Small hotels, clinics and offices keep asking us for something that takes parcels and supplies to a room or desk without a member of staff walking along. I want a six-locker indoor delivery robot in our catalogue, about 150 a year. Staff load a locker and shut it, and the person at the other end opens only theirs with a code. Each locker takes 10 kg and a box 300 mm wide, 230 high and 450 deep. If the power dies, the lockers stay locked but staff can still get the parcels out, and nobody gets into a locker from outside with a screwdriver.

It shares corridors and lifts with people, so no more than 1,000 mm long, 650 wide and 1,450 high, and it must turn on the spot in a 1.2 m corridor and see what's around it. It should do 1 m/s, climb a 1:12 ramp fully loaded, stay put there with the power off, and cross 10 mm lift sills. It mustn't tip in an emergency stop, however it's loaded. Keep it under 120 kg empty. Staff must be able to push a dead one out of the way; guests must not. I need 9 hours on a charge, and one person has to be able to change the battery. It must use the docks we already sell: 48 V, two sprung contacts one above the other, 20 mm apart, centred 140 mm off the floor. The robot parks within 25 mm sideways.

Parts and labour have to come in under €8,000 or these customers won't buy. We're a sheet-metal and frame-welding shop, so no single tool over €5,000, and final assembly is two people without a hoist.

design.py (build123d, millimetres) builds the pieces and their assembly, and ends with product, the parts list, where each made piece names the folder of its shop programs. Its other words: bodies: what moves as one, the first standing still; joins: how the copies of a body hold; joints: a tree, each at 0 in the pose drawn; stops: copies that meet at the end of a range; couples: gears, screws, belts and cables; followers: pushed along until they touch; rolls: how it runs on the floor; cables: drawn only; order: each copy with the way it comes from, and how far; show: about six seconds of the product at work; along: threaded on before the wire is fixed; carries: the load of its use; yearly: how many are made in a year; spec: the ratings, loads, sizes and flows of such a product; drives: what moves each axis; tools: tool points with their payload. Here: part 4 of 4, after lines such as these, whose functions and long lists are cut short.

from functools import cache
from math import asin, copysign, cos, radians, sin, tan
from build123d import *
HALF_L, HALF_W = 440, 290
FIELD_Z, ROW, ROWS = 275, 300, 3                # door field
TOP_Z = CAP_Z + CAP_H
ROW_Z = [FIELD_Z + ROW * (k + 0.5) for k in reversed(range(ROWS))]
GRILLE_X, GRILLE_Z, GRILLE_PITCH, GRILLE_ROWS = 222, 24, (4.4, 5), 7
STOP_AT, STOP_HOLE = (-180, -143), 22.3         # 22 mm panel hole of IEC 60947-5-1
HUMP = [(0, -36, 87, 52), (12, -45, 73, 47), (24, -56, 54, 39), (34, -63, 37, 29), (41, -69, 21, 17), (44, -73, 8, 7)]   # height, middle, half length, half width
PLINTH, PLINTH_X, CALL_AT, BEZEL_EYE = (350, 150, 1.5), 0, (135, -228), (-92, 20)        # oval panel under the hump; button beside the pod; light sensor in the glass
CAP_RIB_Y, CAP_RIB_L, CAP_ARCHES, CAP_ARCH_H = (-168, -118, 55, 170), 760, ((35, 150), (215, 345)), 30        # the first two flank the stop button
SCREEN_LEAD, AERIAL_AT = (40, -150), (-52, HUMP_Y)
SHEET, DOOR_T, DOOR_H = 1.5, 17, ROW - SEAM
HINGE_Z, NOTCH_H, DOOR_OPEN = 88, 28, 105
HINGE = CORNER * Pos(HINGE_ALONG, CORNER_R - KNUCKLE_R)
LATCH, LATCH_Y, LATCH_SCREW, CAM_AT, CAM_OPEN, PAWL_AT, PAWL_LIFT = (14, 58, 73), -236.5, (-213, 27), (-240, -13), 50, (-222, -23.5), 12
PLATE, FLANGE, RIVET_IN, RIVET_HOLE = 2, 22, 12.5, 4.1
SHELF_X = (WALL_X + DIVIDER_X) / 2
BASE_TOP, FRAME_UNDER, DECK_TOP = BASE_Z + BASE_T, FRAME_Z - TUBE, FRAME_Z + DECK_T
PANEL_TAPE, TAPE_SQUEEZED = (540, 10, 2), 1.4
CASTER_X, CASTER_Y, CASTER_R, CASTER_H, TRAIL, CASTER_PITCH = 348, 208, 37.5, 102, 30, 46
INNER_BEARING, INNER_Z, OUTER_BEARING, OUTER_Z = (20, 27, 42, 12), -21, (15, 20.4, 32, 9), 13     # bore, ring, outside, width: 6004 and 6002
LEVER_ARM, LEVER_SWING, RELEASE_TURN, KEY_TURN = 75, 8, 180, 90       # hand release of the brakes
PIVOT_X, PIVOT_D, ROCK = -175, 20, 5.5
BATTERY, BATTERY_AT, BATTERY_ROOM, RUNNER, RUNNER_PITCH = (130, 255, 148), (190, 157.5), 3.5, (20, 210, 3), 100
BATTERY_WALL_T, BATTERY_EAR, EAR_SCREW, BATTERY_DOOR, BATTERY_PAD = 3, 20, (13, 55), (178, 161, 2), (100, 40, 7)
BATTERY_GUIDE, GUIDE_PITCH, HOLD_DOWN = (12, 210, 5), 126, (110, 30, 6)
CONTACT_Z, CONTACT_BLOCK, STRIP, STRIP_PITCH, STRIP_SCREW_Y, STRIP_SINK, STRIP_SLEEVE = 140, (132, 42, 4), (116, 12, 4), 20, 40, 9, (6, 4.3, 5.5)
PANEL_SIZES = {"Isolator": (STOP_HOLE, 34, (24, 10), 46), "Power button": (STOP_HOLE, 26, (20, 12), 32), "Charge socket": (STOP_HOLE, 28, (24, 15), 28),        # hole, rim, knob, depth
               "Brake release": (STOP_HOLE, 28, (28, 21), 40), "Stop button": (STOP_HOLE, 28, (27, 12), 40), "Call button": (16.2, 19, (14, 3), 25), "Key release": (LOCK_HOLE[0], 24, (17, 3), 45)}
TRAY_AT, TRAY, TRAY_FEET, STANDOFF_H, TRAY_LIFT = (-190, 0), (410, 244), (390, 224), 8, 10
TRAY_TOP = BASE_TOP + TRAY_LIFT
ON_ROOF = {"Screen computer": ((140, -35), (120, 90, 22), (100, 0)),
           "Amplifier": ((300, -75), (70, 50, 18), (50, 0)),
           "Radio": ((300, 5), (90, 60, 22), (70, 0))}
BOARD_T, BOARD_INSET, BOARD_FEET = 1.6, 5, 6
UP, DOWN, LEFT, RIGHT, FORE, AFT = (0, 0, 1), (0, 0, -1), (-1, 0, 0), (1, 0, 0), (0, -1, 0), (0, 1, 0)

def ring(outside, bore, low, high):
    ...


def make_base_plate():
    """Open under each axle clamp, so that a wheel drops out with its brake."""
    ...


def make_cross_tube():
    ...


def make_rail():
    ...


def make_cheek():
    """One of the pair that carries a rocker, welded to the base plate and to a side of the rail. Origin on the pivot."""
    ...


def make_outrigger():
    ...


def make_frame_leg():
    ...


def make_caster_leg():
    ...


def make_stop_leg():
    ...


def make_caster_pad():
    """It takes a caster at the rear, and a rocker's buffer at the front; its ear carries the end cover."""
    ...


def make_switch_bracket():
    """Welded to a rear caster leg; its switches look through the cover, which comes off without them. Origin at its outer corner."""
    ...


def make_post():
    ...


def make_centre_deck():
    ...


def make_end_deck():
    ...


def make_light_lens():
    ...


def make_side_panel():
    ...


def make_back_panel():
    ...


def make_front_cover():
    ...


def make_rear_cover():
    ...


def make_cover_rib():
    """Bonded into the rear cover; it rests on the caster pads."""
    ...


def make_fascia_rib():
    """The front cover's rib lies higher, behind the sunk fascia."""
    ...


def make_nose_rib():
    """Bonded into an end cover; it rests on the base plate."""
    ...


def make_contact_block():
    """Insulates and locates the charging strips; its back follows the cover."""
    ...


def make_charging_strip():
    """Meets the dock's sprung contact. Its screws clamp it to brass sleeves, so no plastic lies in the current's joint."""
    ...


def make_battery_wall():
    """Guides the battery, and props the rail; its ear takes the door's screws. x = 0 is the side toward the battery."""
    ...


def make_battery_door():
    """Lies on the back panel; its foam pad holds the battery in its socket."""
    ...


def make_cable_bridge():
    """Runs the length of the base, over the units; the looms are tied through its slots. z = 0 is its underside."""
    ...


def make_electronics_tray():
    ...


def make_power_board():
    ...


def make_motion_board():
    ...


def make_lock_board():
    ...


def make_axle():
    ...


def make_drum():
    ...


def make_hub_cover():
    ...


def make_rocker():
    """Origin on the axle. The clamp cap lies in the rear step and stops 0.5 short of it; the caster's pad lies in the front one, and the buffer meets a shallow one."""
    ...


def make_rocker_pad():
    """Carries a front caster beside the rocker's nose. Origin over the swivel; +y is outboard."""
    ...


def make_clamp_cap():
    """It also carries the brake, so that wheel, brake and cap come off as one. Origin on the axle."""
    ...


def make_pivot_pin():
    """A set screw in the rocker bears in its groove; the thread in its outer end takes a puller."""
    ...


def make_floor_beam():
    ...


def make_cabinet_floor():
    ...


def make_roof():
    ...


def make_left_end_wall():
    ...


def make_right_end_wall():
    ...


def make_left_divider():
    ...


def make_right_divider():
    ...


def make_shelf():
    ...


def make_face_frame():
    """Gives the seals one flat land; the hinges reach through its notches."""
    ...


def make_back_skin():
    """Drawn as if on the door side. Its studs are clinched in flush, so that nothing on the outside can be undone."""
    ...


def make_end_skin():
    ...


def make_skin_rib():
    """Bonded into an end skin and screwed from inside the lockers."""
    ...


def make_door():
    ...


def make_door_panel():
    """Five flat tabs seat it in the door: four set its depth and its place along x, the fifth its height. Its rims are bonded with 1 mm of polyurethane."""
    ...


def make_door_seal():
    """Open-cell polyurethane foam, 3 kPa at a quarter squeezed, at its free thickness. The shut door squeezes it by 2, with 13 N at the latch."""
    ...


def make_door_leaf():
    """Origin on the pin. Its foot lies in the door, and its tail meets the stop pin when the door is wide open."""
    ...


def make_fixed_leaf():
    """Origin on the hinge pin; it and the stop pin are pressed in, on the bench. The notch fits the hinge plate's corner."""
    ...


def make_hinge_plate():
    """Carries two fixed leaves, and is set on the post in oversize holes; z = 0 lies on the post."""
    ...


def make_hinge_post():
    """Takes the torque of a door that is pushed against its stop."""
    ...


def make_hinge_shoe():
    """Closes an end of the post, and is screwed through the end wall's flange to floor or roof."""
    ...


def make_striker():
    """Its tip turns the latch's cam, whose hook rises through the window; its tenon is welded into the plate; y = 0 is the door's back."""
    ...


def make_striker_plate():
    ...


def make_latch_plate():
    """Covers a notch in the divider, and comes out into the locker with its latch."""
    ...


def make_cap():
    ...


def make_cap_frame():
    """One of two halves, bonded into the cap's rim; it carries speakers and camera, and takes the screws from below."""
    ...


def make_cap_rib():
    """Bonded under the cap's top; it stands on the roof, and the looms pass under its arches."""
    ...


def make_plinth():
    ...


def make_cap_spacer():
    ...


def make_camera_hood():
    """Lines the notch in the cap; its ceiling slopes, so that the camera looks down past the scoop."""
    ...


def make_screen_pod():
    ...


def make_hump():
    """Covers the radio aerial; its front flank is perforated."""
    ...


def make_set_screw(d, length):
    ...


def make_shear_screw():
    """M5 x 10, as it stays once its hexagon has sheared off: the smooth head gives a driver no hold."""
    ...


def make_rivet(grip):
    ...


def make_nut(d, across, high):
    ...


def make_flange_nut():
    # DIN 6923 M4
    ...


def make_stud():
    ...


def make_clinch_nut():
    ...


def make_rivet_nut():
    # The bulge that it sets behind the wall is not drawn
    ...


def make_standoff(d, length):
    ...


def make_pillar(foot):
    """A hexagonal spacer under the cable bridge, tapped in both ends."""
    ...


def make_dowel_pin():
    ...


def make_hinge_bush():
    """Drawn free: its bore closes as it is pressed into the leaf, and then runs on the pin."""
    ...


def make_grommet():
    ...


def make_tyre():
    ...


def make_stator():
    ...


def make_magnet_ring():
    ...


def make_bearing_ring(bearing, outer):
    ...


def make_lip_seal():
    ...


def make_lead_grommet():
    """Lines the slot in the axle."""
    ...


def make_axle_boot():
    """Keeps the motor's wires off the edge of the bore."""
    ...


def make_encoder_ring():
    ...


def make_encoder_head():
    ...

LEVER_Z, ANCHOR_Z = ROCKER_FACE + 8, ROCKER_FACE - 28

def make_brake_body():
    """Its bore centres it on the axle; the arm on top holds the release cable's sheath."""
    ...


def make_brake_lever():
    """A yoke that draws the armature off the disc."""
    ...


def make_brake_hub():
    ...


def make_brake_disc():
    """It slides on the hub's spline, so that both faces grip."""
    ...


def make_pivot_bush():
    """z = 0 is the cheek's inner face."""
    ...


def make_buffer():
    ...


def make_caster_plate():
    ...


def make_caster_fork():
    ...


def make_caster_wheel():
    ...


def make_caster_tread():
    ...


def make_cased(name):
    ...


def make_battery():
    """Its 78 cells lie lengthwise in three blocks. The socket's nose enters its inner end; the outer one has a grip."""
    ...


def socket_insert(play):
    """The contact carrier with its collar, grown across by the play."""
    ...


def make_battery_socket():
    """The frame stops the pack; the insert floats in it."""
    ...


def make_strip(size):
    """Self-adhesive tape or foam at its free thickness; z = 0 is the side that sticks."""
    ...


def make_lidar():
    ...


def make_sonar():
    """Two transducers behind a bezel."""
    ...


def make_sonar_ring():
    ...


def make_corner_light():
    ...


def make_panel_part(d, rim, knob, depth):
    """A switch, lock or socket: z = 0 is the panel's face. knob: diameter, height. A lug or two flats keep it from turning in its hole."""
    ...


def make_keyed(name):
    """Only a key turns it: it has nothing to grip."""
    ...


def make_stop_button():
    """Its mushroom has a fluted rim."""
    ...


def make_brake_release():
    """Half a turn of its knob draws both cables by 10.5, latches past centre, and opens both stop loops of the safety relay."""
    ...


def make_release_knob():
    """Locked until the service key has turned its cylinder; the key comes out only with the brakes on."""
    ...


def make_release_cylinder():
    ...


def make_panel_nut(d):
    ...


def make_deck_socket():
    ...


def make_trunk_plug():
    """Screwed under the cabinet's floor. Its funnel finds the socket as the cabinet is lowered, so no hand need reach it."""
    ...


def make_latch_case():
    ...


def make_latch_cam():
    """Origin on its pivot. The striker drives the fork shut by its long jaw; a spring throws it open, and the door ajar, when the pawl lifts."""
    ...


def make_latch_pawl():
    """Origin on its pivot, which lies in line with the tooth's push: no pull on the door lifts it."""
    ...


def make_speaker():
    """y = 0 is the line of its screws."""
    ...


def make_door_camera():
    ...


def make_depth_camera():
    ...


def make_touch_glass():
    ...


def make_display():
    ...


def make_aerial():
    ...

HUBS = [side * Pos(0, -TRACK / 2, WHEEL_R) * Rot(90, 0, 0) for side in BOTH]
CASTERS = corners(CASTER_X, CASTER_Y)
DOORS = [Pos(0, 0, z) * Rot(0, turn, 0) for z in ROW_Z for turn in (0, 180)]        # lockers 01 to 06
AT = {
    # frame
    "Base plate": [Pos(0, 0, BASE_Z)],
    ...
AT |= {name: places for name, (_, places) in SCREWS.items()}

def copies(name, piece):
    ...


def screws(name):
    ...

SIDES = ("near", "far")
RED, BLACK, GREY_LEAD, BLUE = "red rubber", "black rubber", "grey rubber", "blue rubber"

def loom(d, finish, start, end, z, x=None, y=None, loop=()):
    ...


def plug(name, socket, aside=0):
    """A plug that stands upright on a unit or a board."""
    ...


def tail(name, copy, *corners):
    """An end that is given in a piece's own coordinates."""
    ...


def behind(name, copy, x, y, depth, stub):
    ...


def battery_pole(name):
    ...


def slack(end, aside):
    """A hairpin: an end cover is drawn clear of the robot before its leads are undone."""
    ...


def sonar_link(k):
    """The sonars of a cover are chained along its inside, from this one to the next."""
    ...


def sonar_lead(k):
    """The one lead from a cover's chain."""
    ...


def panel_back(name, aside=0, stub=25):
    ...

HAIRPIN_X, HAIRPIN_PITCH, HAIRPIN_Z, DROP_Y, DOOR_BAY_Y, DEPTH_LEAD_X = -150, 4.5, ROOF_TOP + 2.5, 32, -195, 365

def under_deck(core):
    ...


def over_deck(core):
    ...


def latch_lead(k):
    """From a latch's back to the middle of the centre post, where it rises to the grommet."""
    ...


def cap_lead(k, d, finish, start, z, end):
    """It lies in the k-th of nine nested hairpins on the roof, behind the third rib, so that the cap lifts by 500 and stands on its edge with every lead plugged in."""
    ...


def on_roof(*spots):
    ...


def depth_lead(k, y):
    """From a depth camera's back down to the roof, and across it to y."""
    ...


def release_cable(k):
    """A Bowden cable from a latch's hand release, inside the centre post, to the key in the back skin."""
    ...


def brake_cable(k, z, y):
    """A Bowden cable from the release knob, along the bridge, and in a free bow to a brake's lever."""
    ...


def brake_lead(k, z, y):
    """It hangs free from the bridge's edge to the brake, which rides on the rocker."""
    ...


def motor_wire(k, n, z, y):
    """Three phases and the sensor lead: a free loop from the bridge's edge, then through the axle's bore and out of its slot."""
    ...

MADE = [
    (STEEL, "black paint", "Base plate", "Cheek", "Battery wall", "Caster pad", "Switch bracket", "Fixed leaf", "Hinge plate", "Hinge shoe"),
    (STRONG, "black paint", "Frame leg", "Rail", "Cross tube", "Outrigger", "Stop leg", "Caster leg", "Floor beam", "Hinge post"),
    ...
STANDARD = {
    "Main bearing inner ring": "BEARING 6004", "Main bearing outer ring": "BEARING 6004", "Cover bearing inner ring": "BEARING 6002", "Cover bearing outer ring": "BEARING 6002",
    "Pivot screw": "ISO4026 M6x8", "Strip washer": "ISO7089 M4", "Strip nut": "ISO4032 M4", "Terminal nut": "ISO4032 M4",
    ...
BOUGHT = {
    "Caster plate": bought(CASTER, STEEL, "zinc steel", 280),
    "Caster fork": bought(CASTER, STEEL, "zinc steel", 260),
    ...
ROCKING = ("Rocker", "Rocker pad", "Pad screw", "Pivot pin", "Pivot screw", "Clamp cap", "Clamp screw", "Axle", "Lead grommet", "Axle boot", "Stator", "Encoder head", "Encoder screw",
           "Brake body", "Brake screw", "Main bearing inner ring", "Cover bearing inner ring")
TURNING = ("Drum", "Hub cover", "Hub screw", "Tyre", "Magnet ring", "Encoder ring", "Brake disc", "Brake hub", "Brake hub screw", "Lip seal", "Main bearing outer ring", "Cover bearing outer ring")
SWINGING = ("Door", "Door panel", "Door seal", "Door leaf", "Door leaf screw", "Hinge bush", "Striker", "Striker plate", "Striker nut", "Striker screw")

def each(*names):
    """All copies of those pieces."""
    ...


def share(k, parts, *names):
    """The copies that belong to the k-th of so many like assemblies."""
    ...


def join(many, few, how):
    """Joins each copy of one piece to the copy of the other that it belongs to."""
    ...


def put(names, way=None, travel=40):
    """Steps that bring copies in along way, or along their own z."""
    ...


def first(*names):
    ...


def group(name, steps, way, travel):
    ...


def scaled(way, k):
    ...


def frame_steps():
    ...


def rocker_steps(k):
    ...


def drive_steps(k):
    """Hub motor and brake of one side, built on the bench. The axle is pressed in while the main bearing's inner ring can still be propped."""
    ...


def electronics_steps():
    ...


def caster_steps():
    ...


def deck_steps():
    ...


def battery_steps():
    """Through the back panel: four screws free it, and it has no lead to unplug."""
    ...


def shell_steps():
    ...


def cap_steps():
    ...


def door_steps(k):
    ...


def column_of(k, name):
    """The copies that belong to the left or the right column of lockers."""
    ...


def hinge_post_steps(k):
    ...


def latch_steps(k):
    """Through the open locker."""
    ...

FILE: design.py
def cabinet_steps():
    steps = first("Cabinet floor-1") + put(each("Trunk nut")) + put(each("Trunk plug"), DOWN) + put(each("Trunk screw"), DOWN, 60)
    for k in range(2):
        steps += group(f"beam {k + 1}", first(f"Floor beam-{k + 1}") + put(share(k, 2, "Beam nut")) + put(each("Post")[k::2], DOWN) + put(each("Post head screw")[k::2]), DOWN, 40)
    steps += put(each("Floor screw"))
    for k, (side, out) in enumerate((("Left", LEFT), ("Right", RIGHT))):
        column = first(f"{side} divider-1") + put(column_of(k, "Latch nut")) + put(share(k, 2, "Shelf"), out) + put([f"{side} end wall-1"], out) + put(share(k, 2, "Shelf rivet"))
        steps += group(f"{side.lower()} column", column, UP, 40)
    roof = (first("Roof-1") + put(each("Roof nut")) + put(each("Board standoff")[2 * BOARD_FEET:], DOWN) + put(each("Grommet"), UP) + put(each(*ON_ROOF, "Lock board"), UP)
            + put(each("Roof unit screw")) + put(each("Board screw")[2 * BOARD_FEET:], UP, 50))
    steps += put(each("Floor rivet")) + group("roof", roof, UP, 40) + put(each("Roof rivet")) + hinge_post_steps(0) + hinge_post_steps(1) + put(each("Shoe screw", "Shear screw"))
    back = first("Back skin-1") + put(each("Back skin nut")) + put(each("Back stud"), AFT) + put(each("Key release"), travel=60) + put(each("Key release nut"), travel=60)
    steps += (put(each("Face frame"), FORE) + put(each("Face rivet", "Rail rivet")) + group("back skin", back, AFT, 80) + put(each("Back foot screw"))
              + [{"put": each("Shelf nut"), "path": [scaled(FORE, 20), scaled(DOWN, 60), scaled(FORE, 600)]}]
              + put(each("Back head screw")) + put(each("Cap spacer"), UP) + group("cap", cap_steps(), UP, 60)
              + [{"put": [screw], "path": [scaled(DOWN, 50), scaled(FORE, 600)]} for screw in each("Cap screw")])
    for k in range(len(DOORS)):
        steps += latch_steps(k) + door_steps(k)
    for k, out in enumerate((LEFT, RIGHT)):
        steps += group(f"end skin {k + 1}", first(f"End skin-{k + 1}") + put(share(k, 2, "Skin rib"), scaled(out, -1)), out, 80)
    for n in range(len(DOORS)):
        column, row = n % 2, ROWS - 1 - n // 2
        steps.append({"put": share(ROWS * column + row, len(DOORS), "Skin screw"), "path": [scaled((RIGHT, LEFT)[column], 80), scaled(FORE, 500)],
                      "aside": {copy: scaled(FORE, 600) for copy in share(n, len(DOORS), *SWINGING)}})
    return steps


ORDER = (frame_steps() + rocker_steps(0) + rocker_steps(1) + drive_steps(0) + drive_steps(1) + electronics_steps() + caster_steps() + deck_steps()
         + group("cabinet", cabinet_steps(), UP, 60) + put(each("Post foot screw"), DOWN, 240) + shell_steps() + battery_steps())


# ---------------------------------------------------------------- bodies and joints

BODIES = {"chassis": ["Base plate-1"], "release knob": each("Release knob"), "release cylinder": each("Release cylinder")}
JOINTS = [{"name": "brake release", "type": "hinge", "on": "chassis", "moves": "release knob", "at": list(AT["Release knob"][0].position), "axis": RIGHT, "range": [0, RELEASE_TURN],
           "after": {"release key": KEY_TURN}, "holds_by": each("Brake release", "Release knob")},
          {"name": "release key", "type": "hinge", "on": "release knob", "moves": "release cylinder", "at": list(AT["Release knob"][0].position), "axis": RIGHT, "range": [0, KEY_TURN],
           "holds_by": each("Release knob", "Release cylinder")}]
STOPS, COUPLES, FOLLOWERS = [], [], []

for k, side in enumerate(SIDES):
    n, lever = k + 1, (HUBS[k] * Pos(0, 0, LEVER_Z)).position
    BODIES |= {f"{side} rocker": share(k, 2, *ROCKING) + share(k, 4, "Caster plate", "Caster screw"), f"{side} wheel": share(k, 2, *TURNING), f"{side} brake lever": [f"Brake lever-{n}"]}
    JOINTS += [{"name": f"{side} rocker", "type": "hinge", "on": "chassis", "moves": f"{side} rocker", "at": list(AT["Pivot pin"][k].position), "axis": AFT, "range": [-ROCK, ROCK],
                "holds_by": "load"},
               {"name": f"{side} drive", "type": "hinge", "on": f"{side} rocker", "moves": f"{side} wheel", "at": list(HUBS[k].position), "axis": AFT},
               {"name": f"{side} brake lever", "type": "hinge", "on": f"{side} rocker", "moves": f"{side} brake lever", "at": list(lever), "axis": (LEFT, RIGHT)[k], "range": [0, LEVER_SWING]}]
    STOPS += [{"joint": f"{side} rocker", "at": at, "between": [f"Rocker-{n}", buffer]} for at, buffer in zip((-ROCK, ROCK), share(k, 2, "Buffer"))]
    COUPLES += [{"follows": f"{side} brake lever", "drive": "brake release", "ratio": LEVER_SWING / RELEASE_TURN, "cable": True}]

for k, (x, y) in enumerate(CASTERS):
    n = k + 1
    BODIES |= {f"caster fork {n}": [f"Caster fork-{n}"], f"caster wheel {n}": share(k, 4, "Caster wheel", "Caster tread")}
    JOINTS += [{"name": f"swivel {n}", "type": "hinge", "on": f"{SIDES[k]} rocker" if x < 0 else "chassis", "moves": f"caster fork {n}", "at": [x, y, 87], "axis": UP},
               {"name": f"caster {n}", "type": "hinge", "on": f"caster fork {n}", "moves": f"caster wheel {n}", "at": [x - TRAIL, y, CASTER_R], "axis": AFT}]

for k, door in enumerate(DOORS):
    n, across = k + 1, (RIGHT, LEFT)[k % 2]
    BODIES |= {f"door {n}": share(k, len(DOORS), *SWINGING), f"pawl {n}": [f"Latch pawl-{n}"], f"cam {n}": [f"Latch cam-{n}"]}
    JOINTS += [{"name": f"latch {n}", "type": "hinge", "on": "chassis", "moves": f"pawl {n}", "at": list(AT["Latch pawl"][k].position), "axis": across, "range": [0, PAWL_LIFT]},
               {"name": f"cam {n}", "type": "hinge", "on": "chassis", "moves": f"cam {n}", "at": list(AT["Latch cam"][k].position), "axis": across, "range": [0, CAM_OPEN]},
               {"name": f"door {n}", "type": "hinge", "on": "chassis", "moves": f"door {n}", "at": list((door * HINGE).position), "axis": (DOWN, UP)[k % 2], "range": [0, DOOR_OPEN],
                "after": {f"latch {n}": PAWL_LIFT}, "holds_by": [f"Latch cam-{n}", f"Striker-{n}"]}]
    STOPS += [{"joint": f"door {n}", "at": DOOR_OPEN, "between": [f"Door leaf-{2 * k + 1}", f"Stop pin-{2 * k + 1}"]}]
    FOLLOWERS += [{"joint": f"cam {n}", "between": [f"Latch cam-{n}", f"Striker-{n}"], "toward": 1}]


def every(kind, value):
    return {joint["name"]: value for joint in JOINTS if joint["name"].startswith(kind)}


JOINS = [
    # MIG fillet welds
    *[link for name in ("Frame leg", "Cheek", "Battery wall") for link in join(name, "Base plate", "weld")], *[[rail, cross, "weld"] for rail in each("Rail") for cross in each("Cross tube")],
    *[[leg, tube, "weld"] for leg, tube in zip(each("Frame leg"), each("Rail") + ["Cross tube-2"] * 2)], *join("Cheek", "Rail", "weld"), *[[wall, "Rail-2", "weld"] for wall in each("Battery wall")],
    *join("Outrigger", "Cross tube", "weld"), *[[leg, other, "weld"] for name in ("Outrigger", "Caster pad") for leg, other in zip(each("Stop leg", "Caster leg"), each(name))],
    *join("Switch bracket", "Caster leg", "weld"), *join("Hinge shoe", "Hinge post", "weld"), *join("Fixed leaf", "Hinge plate", "weld"),
    # TIG
    *join("Striker", "Striker plate", "weld"),
    # rivet nuts
    *[[nut, tube, "crimp"] for k, tube in enumerate(each("Rail", "Outrigger")) for nut in share(k, 6, "Frame nut")],
    *join("Beam nut", "Floor beam", "crimp"), *join("Hinge nut", "Hinge post", "crimp"),
    # hub motors and suspension
    *[link for name in ("Tyre", "Magnet ring", "Encoder ring") for link in join(name, "Drum", "glue")],
    *[link for name in ("Stator", "Main bearing inner ring") for link in join(name, "Axle", "press")],
    *join("Main bearing outer ring", "Drum", "press"), *join("Lip seal", "Drum", "press"), *join("Cover bearing outer ring", "Hub cover", "press"),
    *join("Pivot bush", "Cheek", "press"), *join("Lead grommet", "Axle", "glue"), *join("Axle boot", "Axle", "press"),
    # base shell
    *[[copy, cover, how] for k, cover in enumerate(each("Front cover", "Rear cover")) for name, how in (("Nose rib", "glue"), ("Sonar", "snap")) for copy in share(k, 2, name)],
    *join("Fascia rib", "Front cover", "glue"), *join("Cover rib", "Rear cover", "glue"),
    *join("Corner light", "End deck", "glue"), *join("Light lens", "End deck", "glue"), *join("Tray foot", "Electronics tray", "press"),
    *join("Battery pad", "Battery door", "glue"), *join("Battery runner", "Base plate", "glue"), *join("Contact block", "Rear cover", "glue"),
    *join("Battery guide", "Battery wall", "glue"), ["Battery hold-down-1", "Rail-2", "glue"],
    *[[tape, panel, "glue"] for tape, panel in zip(each("Panel tape"), each("Side panel", "Back panel"))],
    *[[standoff, "Electronics tray-1" if k < 2 * BOARD_FEET else "Roof-1", "press"] for k, standoff in enumerate(each("Board standoff"))],
    # cabinet, doors and cap; nuts, studs and standoffs are self-clinching
    *join("Skin rib", "End skin", "glue"), *join("Roof nut", "Roof", "press"), *join("Trunk nut", "Cabinet floor", "press"), *join("Door panel", "Door", "glue"), *join("Door seal", "Door panel", "glue"),
    *join("Striker nut", "Door panel", "press"), *join("Hinge bush", "Door leaf", "press"), *join("Fixed leaf", "Hinge pin", "press"), *join("Fixed leaf", "Stop pin", "press"),
    *[[nut, divider, "press"] for k, divider in enumerate(each("Left divider", "Right divider")) for nut in column_of(k, "Latch nut")],
    *join("Back skin nut", "Back skin", "press"), *join("Back stud", "Back skin", "press"), *join("Cap spacer", "Roof", "glue"), *join("Cap frame", "Cap", "glue"),
    *join("Cap rib", "Cap", "glue"), *join("Plinth", "Cap", "glue"), *join("Camera hood", "Cap", "glue"), *join("Aerial", "Plinth", "glue"), *join("Touch glass", "Screen pod", "glue"),
]


if __name__ == "__main__":
    assembly = Compound(children=[
        *copies("Base plate", make_base_plate()),  # Base plate
        *copies("Frame leg", make_frame_leg()),  # Frame leg
        *copies("Cheek", make_cheek()),  # Cheek
        *copies("Battery wall", make_battery_wall()),  # Battery wall
        *copies("Rail", make_rail()),  # Rail
        *copies("Cross tube", make_cross_tube()),  # Cross tube
        *copies("Outrigger", make_outrigger()),  # Outrigger
        *copies("Stop leg", make_stop_leg()),  # Stop leg
        *copies("Caster leg", make_caster_leg()),  # Caster leg
        *copies("Caster pad", make_caster_pad()),  # Caster pad
        *copies("Switch bracket", make_switch_bracket()),  # Switch bracket
        *copies("Frame nut", make_rivet_nut()),  # Frame nut
        *copies("Caster plate", make_caster_plate()),  # Caster plate
        *copies("Caster fork", make_caster_fork()),  # Caster fork
        *copies("Caster wheel", make_caster_wheel()),  # Caster wheel
        *copies("Caster tread", make_caster_tread()),  # Caster tread
        *copies("Axle", make_axle()),  # Axle
        *copies("Lead grommet", make_lead_grommet()),  # Lead grommet
        *copies("Drum", make_drum()),  # Drum
        *copies("Hub cover", make_hub_cover()),  # Hub cover
        *copies("Tyre", make_tyre()),  # Tyre
        *copies("Stator", make_stator()),  # Stator
        *copies("Magnet ring", make_magnet_ring()),  # Magnet ring
        *copies("Encoder ring", make_encoder_ring()),  # Encoder ring
        *copies("Encoder head", make_encoder_head()),  # Encoder head
        *copies("Brake body", make_brake_body()),  # Brake body
        *copies("Brake lever", make_brake_lever()),  # Brake lever
        *copies("Brake disc", make_brake_disc()),  # Brake disc
        *copies("Brake hub", make_brake_hub()),  # Brake hub
        *copies("Main bearing inner ring", make_bearing_ring(INNER_BEARING, outer=False)),  # Main bearing inner ring
        *copies("Main bearing outer ring", make_bearing_ring(INNER_BEARING, outer=True)),  # Main bearing outer ring
        *copies("Cover bearing inner ring", make_bearing_ring(OUTER_BEARING, outer=False)),  # Cover bearing inner ring
        *copies("Cover bearing outer ring", make_bearing_ring(OUTER_BEARING, outer=True)),  # Cover bearing outer ring
        *copies("Lip seal", make_lip_seal()),  # Lip seal
        *copies("Axle boot", make_axle_boot()),  # Axle boot
        *copies("Rocker", make_rocker()),  # Rocker
        *copies("Rocker pad", make_rocker_pad()),  # Rocker pad
        *copies("Clamp cap", make_clamp_cap()),  # Clamp cap
        *copies("Pivot bush", make_pivot_bush()),  # Pivot bush
        *copies("Pivot pin", make_pivot_pin()),  # Pivot pin
        *copies("Pivot screw", make_set_screw(6, 8)),  # Pivot screw
        *copies("Buffer", make_buffer()),  # Buffer
        *copies("Battery runner", make_strip(RUNNER)),  # Battery runner
        *copies("Battery guide", make_strip(BATTERY_GUIDE)),  # Battery guide
        *copies("Battery hold-down", make_strip(HOLD_DOWN)),  # Battery hold-down
        *copies("Battery socket", make_battery_socket()),  # Battery socket
        *copies("Socket insert", socket_insert(0)),  # Socket insert
        *copies("Battery", make_battery()),  # Battery
        *copies("Battery door", make_battery_door()),  # Battery door
        *copies("Battery pad", make_strip(BATTERY_PAD)),  # Battery pad
        *copies("Cable bridge", make_cable_bridge()),  # Cable bridge
        *copies("Tray pillar", make_pillar(TRAY_TOP)),  # Tray pillar
        *copies("Base pillar", make_pillar(BASE_TOP)),  # Base pillar
        *copies("Electronics tray", make_electronics_tray()),  # Electronics tray
        *copies("Tray foot", make_standoff(4, TRAY_LIFT)),  # Tray foot
        *copies("Navigation computer", make_cased("Navigation computer")),  # Navigation computer
        *copies("Servo drive", make_cased("Servo drive")),  # Servo drive
        *copies("Sonar interface", make_cased("Sonar interface")),  # Sonar interface
        *copies("Converter 24 V", make_cased("Converter 24 V")),  # Converter 24 V
        *copies("Converter 12 V", make_cased("Converter 12 V")),  # Converter 12 V
        *copies("Contactor", make_cased("Contactor")),  # Contactor
        *copies("Main fuse", make_cased("Main fuse")),  # Main fuse
        *copies("Charge diodes", make_cased("Charge diodes")),  # Charge diodes
        *copies("Safety relay", make_cased("Safety relay")),  # Safety relay
        *copies("Screen computer", make_cased("Screen computer")),  # Screen computer
        *copies("Amplifier", make_cased("Amplifier")),  # Amplifier
        *copies("Radio", make_cased("Radio")),  # Radio
        *copies("Power board", make_power_board()),  # Power board
        *copies("Motion board", make_motion_board()),  # Motion board
        *copies("Lock board", make_lock_board()),  # Lock board
        *copies("Board standoff", make_standoff(3, STANDOFF_H)),  # Board standoff
        *copies("Front cover", make_front_cover()),  # Front cover
        *copies("Rear cover", make_rear_cover()),  # Rear cover
        *copies("Fascia rib", make_fascia_rib()),  # Fascia rib
        *copies("Cover rib", make_cover_rib()),  # Cover rib
        *copies("Nose rib", make_nose_rib()),  # Nose rib
        *copies("Sonar", make_sonar()),  # Sonar
        *copies("Sonar ring", make_sonar_ring()),  # Sonar ring
        *copies("Contact block", make_contact_block()),  # Contact block
        *copies("Charging strip", make_charging_strip()),  # Charging strip
        *copies("Strip sleeve", ring(*STRIP_SLEEVE[:2], 0, STRIP_SLEEVE[2])),  # Strip sleeve
        *copies("Strip washer", ring(9, 4.3, 0, 0.8)),  # Strip washer
        *copies("Strip nut", make_nut(4, 7, 3.2)),  # Strip nut
        *copies("Terminal nut", make_nut(4, 7, 3.2)),  # Terminal nut
        *copies("Isolator", make_keyed("Isolator")),  # Isolator
        *copies("Power button", make_panel_part(*PANEL_SIZES["Power button"])),  # Power button
        *copies("Charge socket", make_panel_part(*PANEL_SIZES["Charge socket"])),  # Charge socket
        *copies("Brake release", make_brake_release()),  # Brake release
        *copies("Release knob", make_release_knob()),  # Release knob
        *copies("Release cylinder", make_release_cylinder()),  # Release cylinder
        *copies("Stop button", make_stop_button()),  # Stop button
        *copies("Call button", make_panel_part(*PANEL_SIZES["Call button"])),  # Call button
        *copies("Key release", make_keyed("Key release")),  # Key release
        *copies("Isolator nut", make_panel_nut(PANEL_SIZES["Isolator"][0])),  # Isolator nut
        *copies("Power button nut", make_panel_nut(PANEL_SIZES["Power button"][0])),  # Power button nut
        *copies("Charge socket nut", make_panel_nut(PANEL_SIZES["Charge socket"][0])),  # Charge socket nut
        *copies("Stop button nut", make_panel_nut(PANEL_SIZES["Stop button"][0])),  # Stop button nut
        *copies("Brake release nut", make_panel_nut(PANEL_SIZES["Brake release"][0])),  # Brake release nut
        *copies("Call button nut", make_panel_nut(PANEL_SIZES["Call button"][0])),  # Call button nut
        *copies("Key release nut", make_panel_nut(PANEL_SIZES["Key release"][0])),  # Key release nut
        *copies("Centre deck", make_centre_deck()),  # Centre deck
        *copies("End deck", make_end_deck()),  # End deck
        *copies("Side panel", make_side_panel()),  # Side panel
        *copies("Back panel", make_back_panel()),  # Back panel
        *copies("Panel tape", make_strip(PANEL_TAPE)),  # Panel tape
        *copies("Lidar", make_lidar()),  # Lidar
        *copies("Corner light", make_corner_light()),  # Corner light
        *copies("Light lens", make_light_lens()),  # Light lens
        *copies("Deck socket", make_deck_socket()),  # Deck socket
        *copies("Trunk plug", make_trunk_plug()),  # Trunk plug
        *copies("Trunk nut", make_clinch_nut()),  # Trunk nut
        *copies("Post", make_post()),  # Post
        *copies("Floor beam", make_floor_beam()),  # Floor beam
        *copies("Beam nut", make_rivet_nut()),  # Beam nut
        *copies("Back skin nut", make_clinch_nut()),  # Back skin nut
        *copies("Back stud", make_stud()),  # Back stud
        *copies("Shelf nut", make_flange_nut()),  # Shelf nut
        *copies("Cabinet floor", make_cabinet_floor()),  # Cabinet floor
        *copies("Roof", make_roof()),  # Roof
        *copies("Left end wall", make_left_end_wall()),  # Left end wall
        *copies("Right end wall", make_right_end_wall()),  # Right end wall
        *copies("Left divider", make_left_divider()),  # Left divider
        *copies("Right divider", make_right_divider()),  # Right divider
        *copies("Shelf", make_shelf()),  # Shelf
        *copies("Face frame", make_face_frame()),  # Face frame
        *copies("Back skin", make_back_skin()),  # Back skin
        *copies("End skin", make_end_skin()),  # End skin
        *copies("Skin rib", make_skin_rib()),  # Skin rib
        *copies("Grommet", make_grommet()),  # Grommet
        *copies("Shelf rivet", make_rivet(2 * SHEET)),  # Shelf rivet
        *copies("Floor rivet", make_rivet(SHEET + PLATE)),  # Floor rivet
        *copies("Roof rivet", make_rivet(SHEET + PLATE)),  # Roof rivet
        *copies("Face rivet", make_rivet(SHEET + PLATE)),  # Face rivet
        *copies("Rail rivet", make_rivet(2 * PLATE)),  # Rail rivet
        *copies("Roof nut", make_clinch_nut()),  # Roof nut
        *copies("Door", make_door()),  # Door
        *copies("Door panel", make_door_panel()),  # Door panel
        *copies("Door seal", make_door_seal()),  # Door seal
        *copies("Striker", make_striker()),  # Striker
        *copies("Striker plate", make_striker_plate()),  # Striker plate
        *copies("Striker nut", make_clinch_nut()),  # Striker nut
        *copies("Door leaf", make_door_leaf()),  # Door leaf
        *copies("Fixed leaf", make_fixed_leaf()),  # Fixed leaf
        *copies("Hinge plate", make_hinge_plate()),  # Hinge plate
        *copies("Hinge bush", make_hinge_bush()),  # Hinge bush
        *copies("Hinge pin", make_dowel_pin()),  # Hinge pin
        *copies("Stop pin", make_dowel_pin()),  # Stop pin
        *copies("Hinge post", make_hinge_post()),  # Hinge post
        *copies("Hinge nut", make_rivet_nut()),  # Hinge nut
        *copies("Hinge shoe", make_hinge_shoe()),  # Hinge shoe
        *copies("Latch plate", make_latch_plate()),  # Latch plate
        *copies("Latch nut", make_clinch_nut()),  # Latch nut
        *copies("Latch case", make_latch_case()),  # Latch case
        *copies("Latch cam", make_latch_cam()),  # Latch cam
        *copies("Latch pawl", make_latch_pawl()),  # Latch pawl
        *copies("Cap", make_cap()),  # Cap
        *copies("Cap frame", make_cap_frame()),  # Cap frame
        *copies("Cap rib", make_cap_rib()),  # Cap rib
        *copies("Cap spacer", make_cap_spacer()),  # Cap spacer
        *copies("Camera hood", make_camera_hood()),  # Camera hood
        *copies("Depth camera", make_depth_camera()),  # Depth camera
        *copies("Speaker", make_speaker()),  # Speaker
        *copies("Door camera", make_door_camera()),  # Door camera
        *copies("Screen pod", make_screen_pod()),  # Screen pod
        *copies("Plinth", make_plinth()),  # Plinth
        *copies("Hump", make_hump()),  # Hump
        *copies("Touch glass", make_touch_glass()),  # Touch glass
        *copies("Display", make_display()),  # Display
        *copies("Aerial", make_aerial()),  # Aerial
        *screws("Caster screw"),  # Caster screw
        *screws("Hub screw"),  # Hub screw
        *screws("Brake hub screw"),  # Brake hub screw
        *screws("Encoder screw"),  # Encoder screw
        *screws("Clamp screw"),  # Clamp screw
        *screws("Brake screw"),  # Brake screw
        *screws("Pad screw"),  # Pad screw
        *screws("Battery door screw"),  # Battery door screw
        *screws("Pillar screw"),  # Pillar screw
        *screws("Tray foot screw"),  # Tray foot screw
        *screws("Tray unit screw"),  # Tray unit screw
        *screws("Base unit screw"),  # Base unit screw
        *screws("Roof unit screw"),  # Roof unit screw
        *screws("Board screw"),  # Board screw
        *screws("Rib screw"),  # Rib screw
        *screws("Nose screw"),  # Nose screw
        *screws("Strip screw"),  # Strip screw
        *screws("Deck screw"),  # Deck screw
        *screws("Lidar screw"),  # Lidar screw
        *screws("Socket screw"),  # Socket screw
        *screws("Trunk screw"),  # Trunk screw
        *screws("Panel screw"),  # Panel screw
        *screws("Post head screw"),  # Post head screw
        *screws("Post foot screw"),  # Post foot screw
        *screws("Floor screw"),  # Floor screw
        *screws("Back foot screw"),  # Back foot screw
        *screws("Back head screw"),  # Back head screw
        *screws("Skin screw"),  # Skin screw
        *screws("Latch screw"),  # Latch screw
        *screws("Latch plate screw"),  # Latch plate screw
        *screws("Shoe screw"),  # Shoe screw
        *copies("Shear screw", make_shear_screw()),  # Shear screw
        *screws("Hinge screw"),  # Hinge screw
        *screws("Door leaf screw"),  # Door leaf screw
        *screws("Striker screw"),  # Striker screw
        *screws("Cap screw"),  # Cap screw
        *screws("Speaker screw"),  # Speaker screw
        *screws("Depth camera screw"),  # Depth camera screw
        *screws("Pod screw"),  # Pod screw
    ])

product = {
    "name": "Six-locker delivery robot",
    "yearly": 150,
    "pieces": {
        **{name: {"folder": name.lower().replace(" ", "_"), "material": material, "finish": finish} for material, finish, *names in MADE for name in names},
        **{name: {"bought": standard} for name, standard in STANDARD.items()},
        **BOUGHT,
    },
    "bodies": BODIES,
    "joins": JOINS,
    "joints": JOINTS,
    "stops": STOPS,
    "couples": COUPLES,
    "followers": FOLLOWERS,

    "drives": [*[{"joint": f"{side} drive", "by": share(k, 2, "Stator", "Magnet ring"), "rated": 20, "peak": 40, "speed": 690, "brake": True} for k, side in enumerate(SIDES)],
               *[{"joint": f"latch {k + 1}", "by": share(k, 6, "Latch case", "Latch pawl"), "rated": 0.2, "peak": 0.3, "speed": 175} for k in range(len(DOORS))]],
    "rolls": {"along": RIGHT, "wheels": [*[[f"{side} drive", f"Tyre-{k + 1}"] for k, side in enumerate(SIDES)], *[[f"caster {k + 1}", *share(k, 4, "Caster tread")] for k in range(4)]]},
    "tools": [{"on": floor, "at": [side * SHELF_X, 0, z], "payload_kg": 10}
              for k, side in enumerate((-1, 1)) for floor, z in zip(["Cabinet floor-1", *share(k, 2, "Shelf")], reversed(ROW_Z))],
    "carries": [*[{"on": [shelf], "newtons": 100} for shelf in each("Shelf")], {"on": ["Cabinet floor-1"], "newtons": 200}],
    # Rails
    #   48 V, 32 A   battery, its socket, main fuse 40 A, isolator, power board; from there the contactor and servo drive (25 A),
    #                the drive's precharge (47 ohm), and the board's power latch, which feeds both converters (5 A 58 V fuses)
    #   54.6 V, 5 A  charging strips or charge socket, through the diode module on the base plate and a 10 A 58 V fuse; it charges with the robot switched off
    #   24 V, 5 A    its converter: navigation computer, motion board, safety relay
    #   12 V, 5 A    its converter, the trunk and the lock board: latches, screen computer with display, amplifier, radio
    #   5 V, 3 A     USB from each computer: lidars and sonar interface below, cameras above
    # Drivers and inputs
    #   hub motors, Hall sensors, encoders   servo drive, by the motor wires; the motion board commands it over CAN
    #   brakes, contactor                    motion board; their 24 V passes a contact of the safety relay. The contactor closes once the drive is precharged.
    #                                        Each brake is lifted at 24 V for 0.3 s, then held at half duty by the board's PWM
    #   stop button                          two NC loops in the trunk to the safety relay, which cuts the drive's torque-off inputs, the contactor and the brakes;
    #                                        it resets by the power button, and only if the contactor's mirror contact has closed
    #   brake release                        locked by the service key; its two NC contacts lie in the same stop loops, so the drives have no torque while it is turned
    #   power button                         sets the power latch, which the motion board holds until it has shut the robot down
    #   latches and their door switches      lock board, by the four-core latch leads; CAN runs on to it from the servo drive, through the trunk
    #   corner lights, the brake release's signal contact, battery monitor and current   motion board
    #   sonars                               sonar interface, one chain for each cover
    #   call button                          screen computer
    # A cable holds both leads unless it is a single red or black core of the 48 V circuit.
    "cables": [
        *[motor_wire(0, n, 146, -2) for n in range(4)],
        *[motor_wire(1, n, 154, 6) for n in range(4)],
        # 48 V
        loom(6, RED, battery_pole("plus"), plug("Main fuse", "in"), 136),
        loom(6, RED, plug("Main fuse", "out"), panel_back("Isolator", -4), 148, y=-120),
        loom(6, RED, panel_back("Isolator", 4), plug("Power board", "battery", 3.6), 178, y=14),
        loom(6, BLACK, battery_pole("minus"), plug("Power board", "battery", -3.6), 178, y=2),
        loom(6, RED, plug("Power board", "drive", 3.6), plug("Contactor", "in"), 174, y=22),
        loom(6, RED, plug("Contactor", "out"), plug("Servo drive", "plus"), 184),
        loom(6, BLACK, plug("Servo drive", "minus"), plug("Power board", "drive", -3.6), 172),
        loom(3, RED, plug("Power board", "precharge"), plug("Servo drive", "precharge"), 116, x=-160),
        loom(5, BLACK, plug("Power board", "24 V"), plug("Converter 24 V", "in"), 142, y=6),
        loom(5, BLACK, plug("Power board", "12 V"), plug("Converter 12 V", "in"), 186, y=2),
        # charging
        loom(3.5, RED, slack(behind("Strip screw", 1, 0, 0, 20, 10), 25), plug("Charge diodes", "dock"), 148),
        loom(3.5, RED, panel_back("Charge socket", 3), plug("Charge diodes", "socket"), 140, y=80),
        loom(3.5, RED, plug("Charge diodes", "out"), plug("Power board", "charge", 2.5), 158, y=18),
        loom(3.5, BLACK, slack(behind("Strip screw", 0, 0, 0, 20, 10), -25), plug("Power board", "charge", -5.5), 166, y=2),
        loom(3.5, BLACK, panel_back("Charge socket", -3), plug("Power board", "charge", -1.5), 166, y=18),
        # 24 V and 12 V
        loom(4, BLACK, plug("Converter 24 V", "computer"), plug("Navigation computer", "supply"), 190, y=-22),
        loom(4, BLACK, plug("Converter 24 V", "motion"), plug("Motion board", "supply"), 206, y=-22),
        loom(4, BLACK, plug("Converter 24 V", "relay"), plug("Safety relay", "supply"), 108),
        loom(5, BLACK, plug("Converter 12 V", "out"), under_deck("supply"), 150, y=-22),
        # stop circuit and brakes
        loom(4, GREY_LEAD, plug("Safety relay", "stop"), under_deck("stop"), 186, y=-22),
        loom(3.5, GREY_LEAD, plug("Safety relay", "torque off"), plug("Servo drive", "torque off"), 194, y=-14),
        loom(3, GREY_LEAD, plug("Safety relay", "mirror"), plug("Contactor", "mirror"), 196),
        loom(3.5, GREY_LEAD, plug("Safety relay", "brakes"), plug("Motion board", "relay"), 172, y=-22),
        loom(3, GREY_LEAD, plug("Safety relay", "reset"), panel_back("Power button", 3), 158, y=-22),
        loom(3, GREY_LEAD, plug("Motion board", "contactor"), plug("Contactor", "coil"), 150, y=-18),
        brake_lead(0, 142, -14),
        brake_lead(1, 150, 6),
        brake_cable(0, 158, -10),
        brake_cable(1, 154, 22),
        loom(3, GREY_LEAD, plug("Motion board", "release"), behind("Brake release", 0, 0, 7.5, PANEL_SIZES["Brake release"][3], 20), 162, y=14),
        loom(4, GREY_LEAD, plug("Safety relay", "release"), behind("Brake release", 0, 0, -7.5, PANEL_SIZES["Brake release"][3], 20), 200, y=-14),
        # signals and lights in the base
        loom(5, BLUE, plug("Navigation computer", "trunk"), under_deck("network"), 142, y=-10),
        loom(3.5, GREY_LEAD, plug("Navigation computer", "motion"), plug("Motion board", "computer"), 136),
        loom(3.5, GREY_LEAD, plug("Navigation computer", "sonars"), plug("Sonar interface", "computer"), 144),
        loom(3.5, GREY_LEAD, plug("Navigation computer", "lidar 1"), tail("Lidar", 0, (34, 0, -25), (55, 0, -25)), 144),
        loom(3.5, GREY_LEAD, plug("Navigation computer", "lidar 2"), tail("Lidar", 1, (34, 0, -25), (55, 0, -25)), 170, y=-22),
        loom(3.5, GREY_LEAD, plug("Motion board", "drive"), plug("Servo drive", "motion"), 148, x=-200),
        loom(3.5, GREY_LEAD, plug("Motion board", "battery"), battery_pole("monitor"), 166, y=-10),
        loom(4, GREY_LEAD, plug("Motion board", "control"), plug("Power board", "control"), 162, y=-14),
        loom(3, GREY_LEAD, plug("Power board", "button"), panel_back("Power button", -3), 142, y=22),
        loom(3.5, GREY_LEAD, plug("Servo drive", "locks"), under_deck("locks"), 180, x=-240),
        loom(3, BLACK, plug("Motion board", "light 1"), tail("Corner light", 0, (0, 40, -7)), 186, y=-22),
        loom(3, BLACK, plug("Motion board", "light 2"), tail("Corner light", 1, (0, -40, -7)), 186, y=-6),
        loom(3, BLACK, plug("Motion board", "light 3"), tail("Corner light", 2, (0, 40, -7)), 154, y=-6),
        loom(3, BLACK, plug("Motion board", "light 4"), tail("Corner light", 3, (0, -40, -7)), 154, y=-22),
        loom(3, GREY_LEAD, plug("Sonar interface", "front"), sonar_lead(2), 192),
        loom(3, GREY_LEAD, plug("Sonar interface", "rear"), sonar_lead(6), 170, y=22),
        *[sonar_link(k) for k in range(8) if k % 4 < 3],
        # top bay
        loom(5, BLACK, over_deck("supply"), plug("Lock board", "trunk"), 1204, y=-55),
        loom(5, BLUE, over_deck("network"), plug("Screen computer", "trunk"), 1220),
        loom(4, BLACK, plug("Lock board", "screen"), plug("Screen computer", "supply"), 1220, x=120),
        loom(3, BLACK, plug("Lock board", "amplifier"), plug("Amplifier", "supply"), 1208, y=-45),
        loom(3, BLACK, plug("Lock board", "radio"), plug("Radio", "supply"), 1216),
        loom(3, GREY_LEAD, plug("Screen computer", "sound"), plug("Amplifier", "sound"), 1212),
        loom(3.5, GREY_LEAD, plug("Screen computer", "radio"), plug("Radio", "computer"), 1212),
        cap_lead(0, 3.5, GREY_LEAD, plug("Screen computer", "depth 1"), 1212, depth_lead(0, CAP_RIB_Y[2] - 17)),
        cap_lead(1, 2.5, BLACK, plug("Radio", "aerial"), 1214, tail("Aerial", 0, (0, 0, 0)) + on_roof(AERIAL_AT)),
        cap_lead(2, 4, GREY_LEAD, over_deck("stop"), 1204, tail("Stop button", 0, (9.5, 0, -35), (40, 0, -35)) + on_roof((-90, STOP_AT[1]))),
        cap_lead(3, 4, GREY_LEAD, plug("Screen computer", "display"), 1220, [Vector(*SCREEN_LEAD, z) for z in (TOP_Z + 17.7, TOP_Z - 20)]),
        cap_lead(4, 3, BLACK, plug("Amplifier", "speaker 1"), 1224, tail("Speaker", 0, (0, 12, 14), (0, 35, 14)) + on_roof((50 - GRILLE_X, DOOR_BAY_Y))),
        cap_lead(5, 3.5, GREY_LEAD, plug("Screen computer", "door camera"), 1224, tail("Door camera", 0, (0, 10, 14), (0, 35, 14)) + on_roof((30, DOOR_BAY_Y - 10))),
        cap_lead(6, 3, GREY_LEAD, plug("Screen computer", "call"), 1220, panel_back("Call button", stub=TOP_Z - PANEL_SIZES["Call button"][3] - HAIRPIN_Z)),
        cap_lead(7, 3, BLACK, plug("Amplifier", "speaker 2"), 1208, tail("Speaker", 1, (0, 12, 14), (0, 35, 14)) + on_roof((GRILLE_X - 50, DOOR_BAY_Y))),
        cap_lead(8, 3.5, GREY_LEAD, plug("Screen computer", "depth 2"), 1226, depth_lead(1, CAP_RIB_Y[1] + 11)),
        loom(3.5, BLACK, plug("Lock board", "lock 1"), latch_lead(0), 1192),
        loom(3.5, BLACK, plug("Lock board", "lock 2"), latch_lead(1), 1196),
        loom(3.5, BLACK, plug("Lock board", "lock 3"), latch_lead(2), 1192),
        loom(3.5, BLACK, plug("Lock board", "lock 4"), latch_lead(3), 1196),
        loom(3.5, BLACK, plug("Lock board", "lock 5"), latch_lead(4), 1192),
        loom(3.5, BLACK, plug("Lock board", "lock 6"), latch_lead(5), 1192),
        *[release_cable(k) for k in range(len(DOORS))],
    ],
    "order": ORDER,
    "show": [{"move": {"roll": 700}, "seconds": 1.6},
             {"move": every("latch", PAWL_LIFT), "seconds": 0.3},
             {"move": {"door 1": 100, "door 4": 100, "door 5": 100}, "seconds": 0.9},
             {"move": {"door 2": 100, "door 3": 100, "door 6": 100}, "seconds": 0.9},
             {"move": every("door", 0), "seconds": 1.1},
             {"move": every("latch", 0), "seconds": 0.3},
             {"move": {"roll": 600, **every("swivel", 180)}, "seconds": 0.7},
             {"move": {"roll": 0}, "seconds": 1.3}],
    # Power: 73 W of loads with the brakes held take 81 W ahead of the converters, and rolling laden at 1.2 m/s 51 W more. Driving three quarters
    # of the time it averages 120 W, so 9 hours take three quarters of the pack's 1440 Wh.
    "spec": {"size": [2 * HALF_L, 2 * HALF_W, TOP_Z + PLINTH[2] + HUMP[-1][0]], "grams": 100000, "volts": 48, "watts": 120, "run_hours": 9},
}
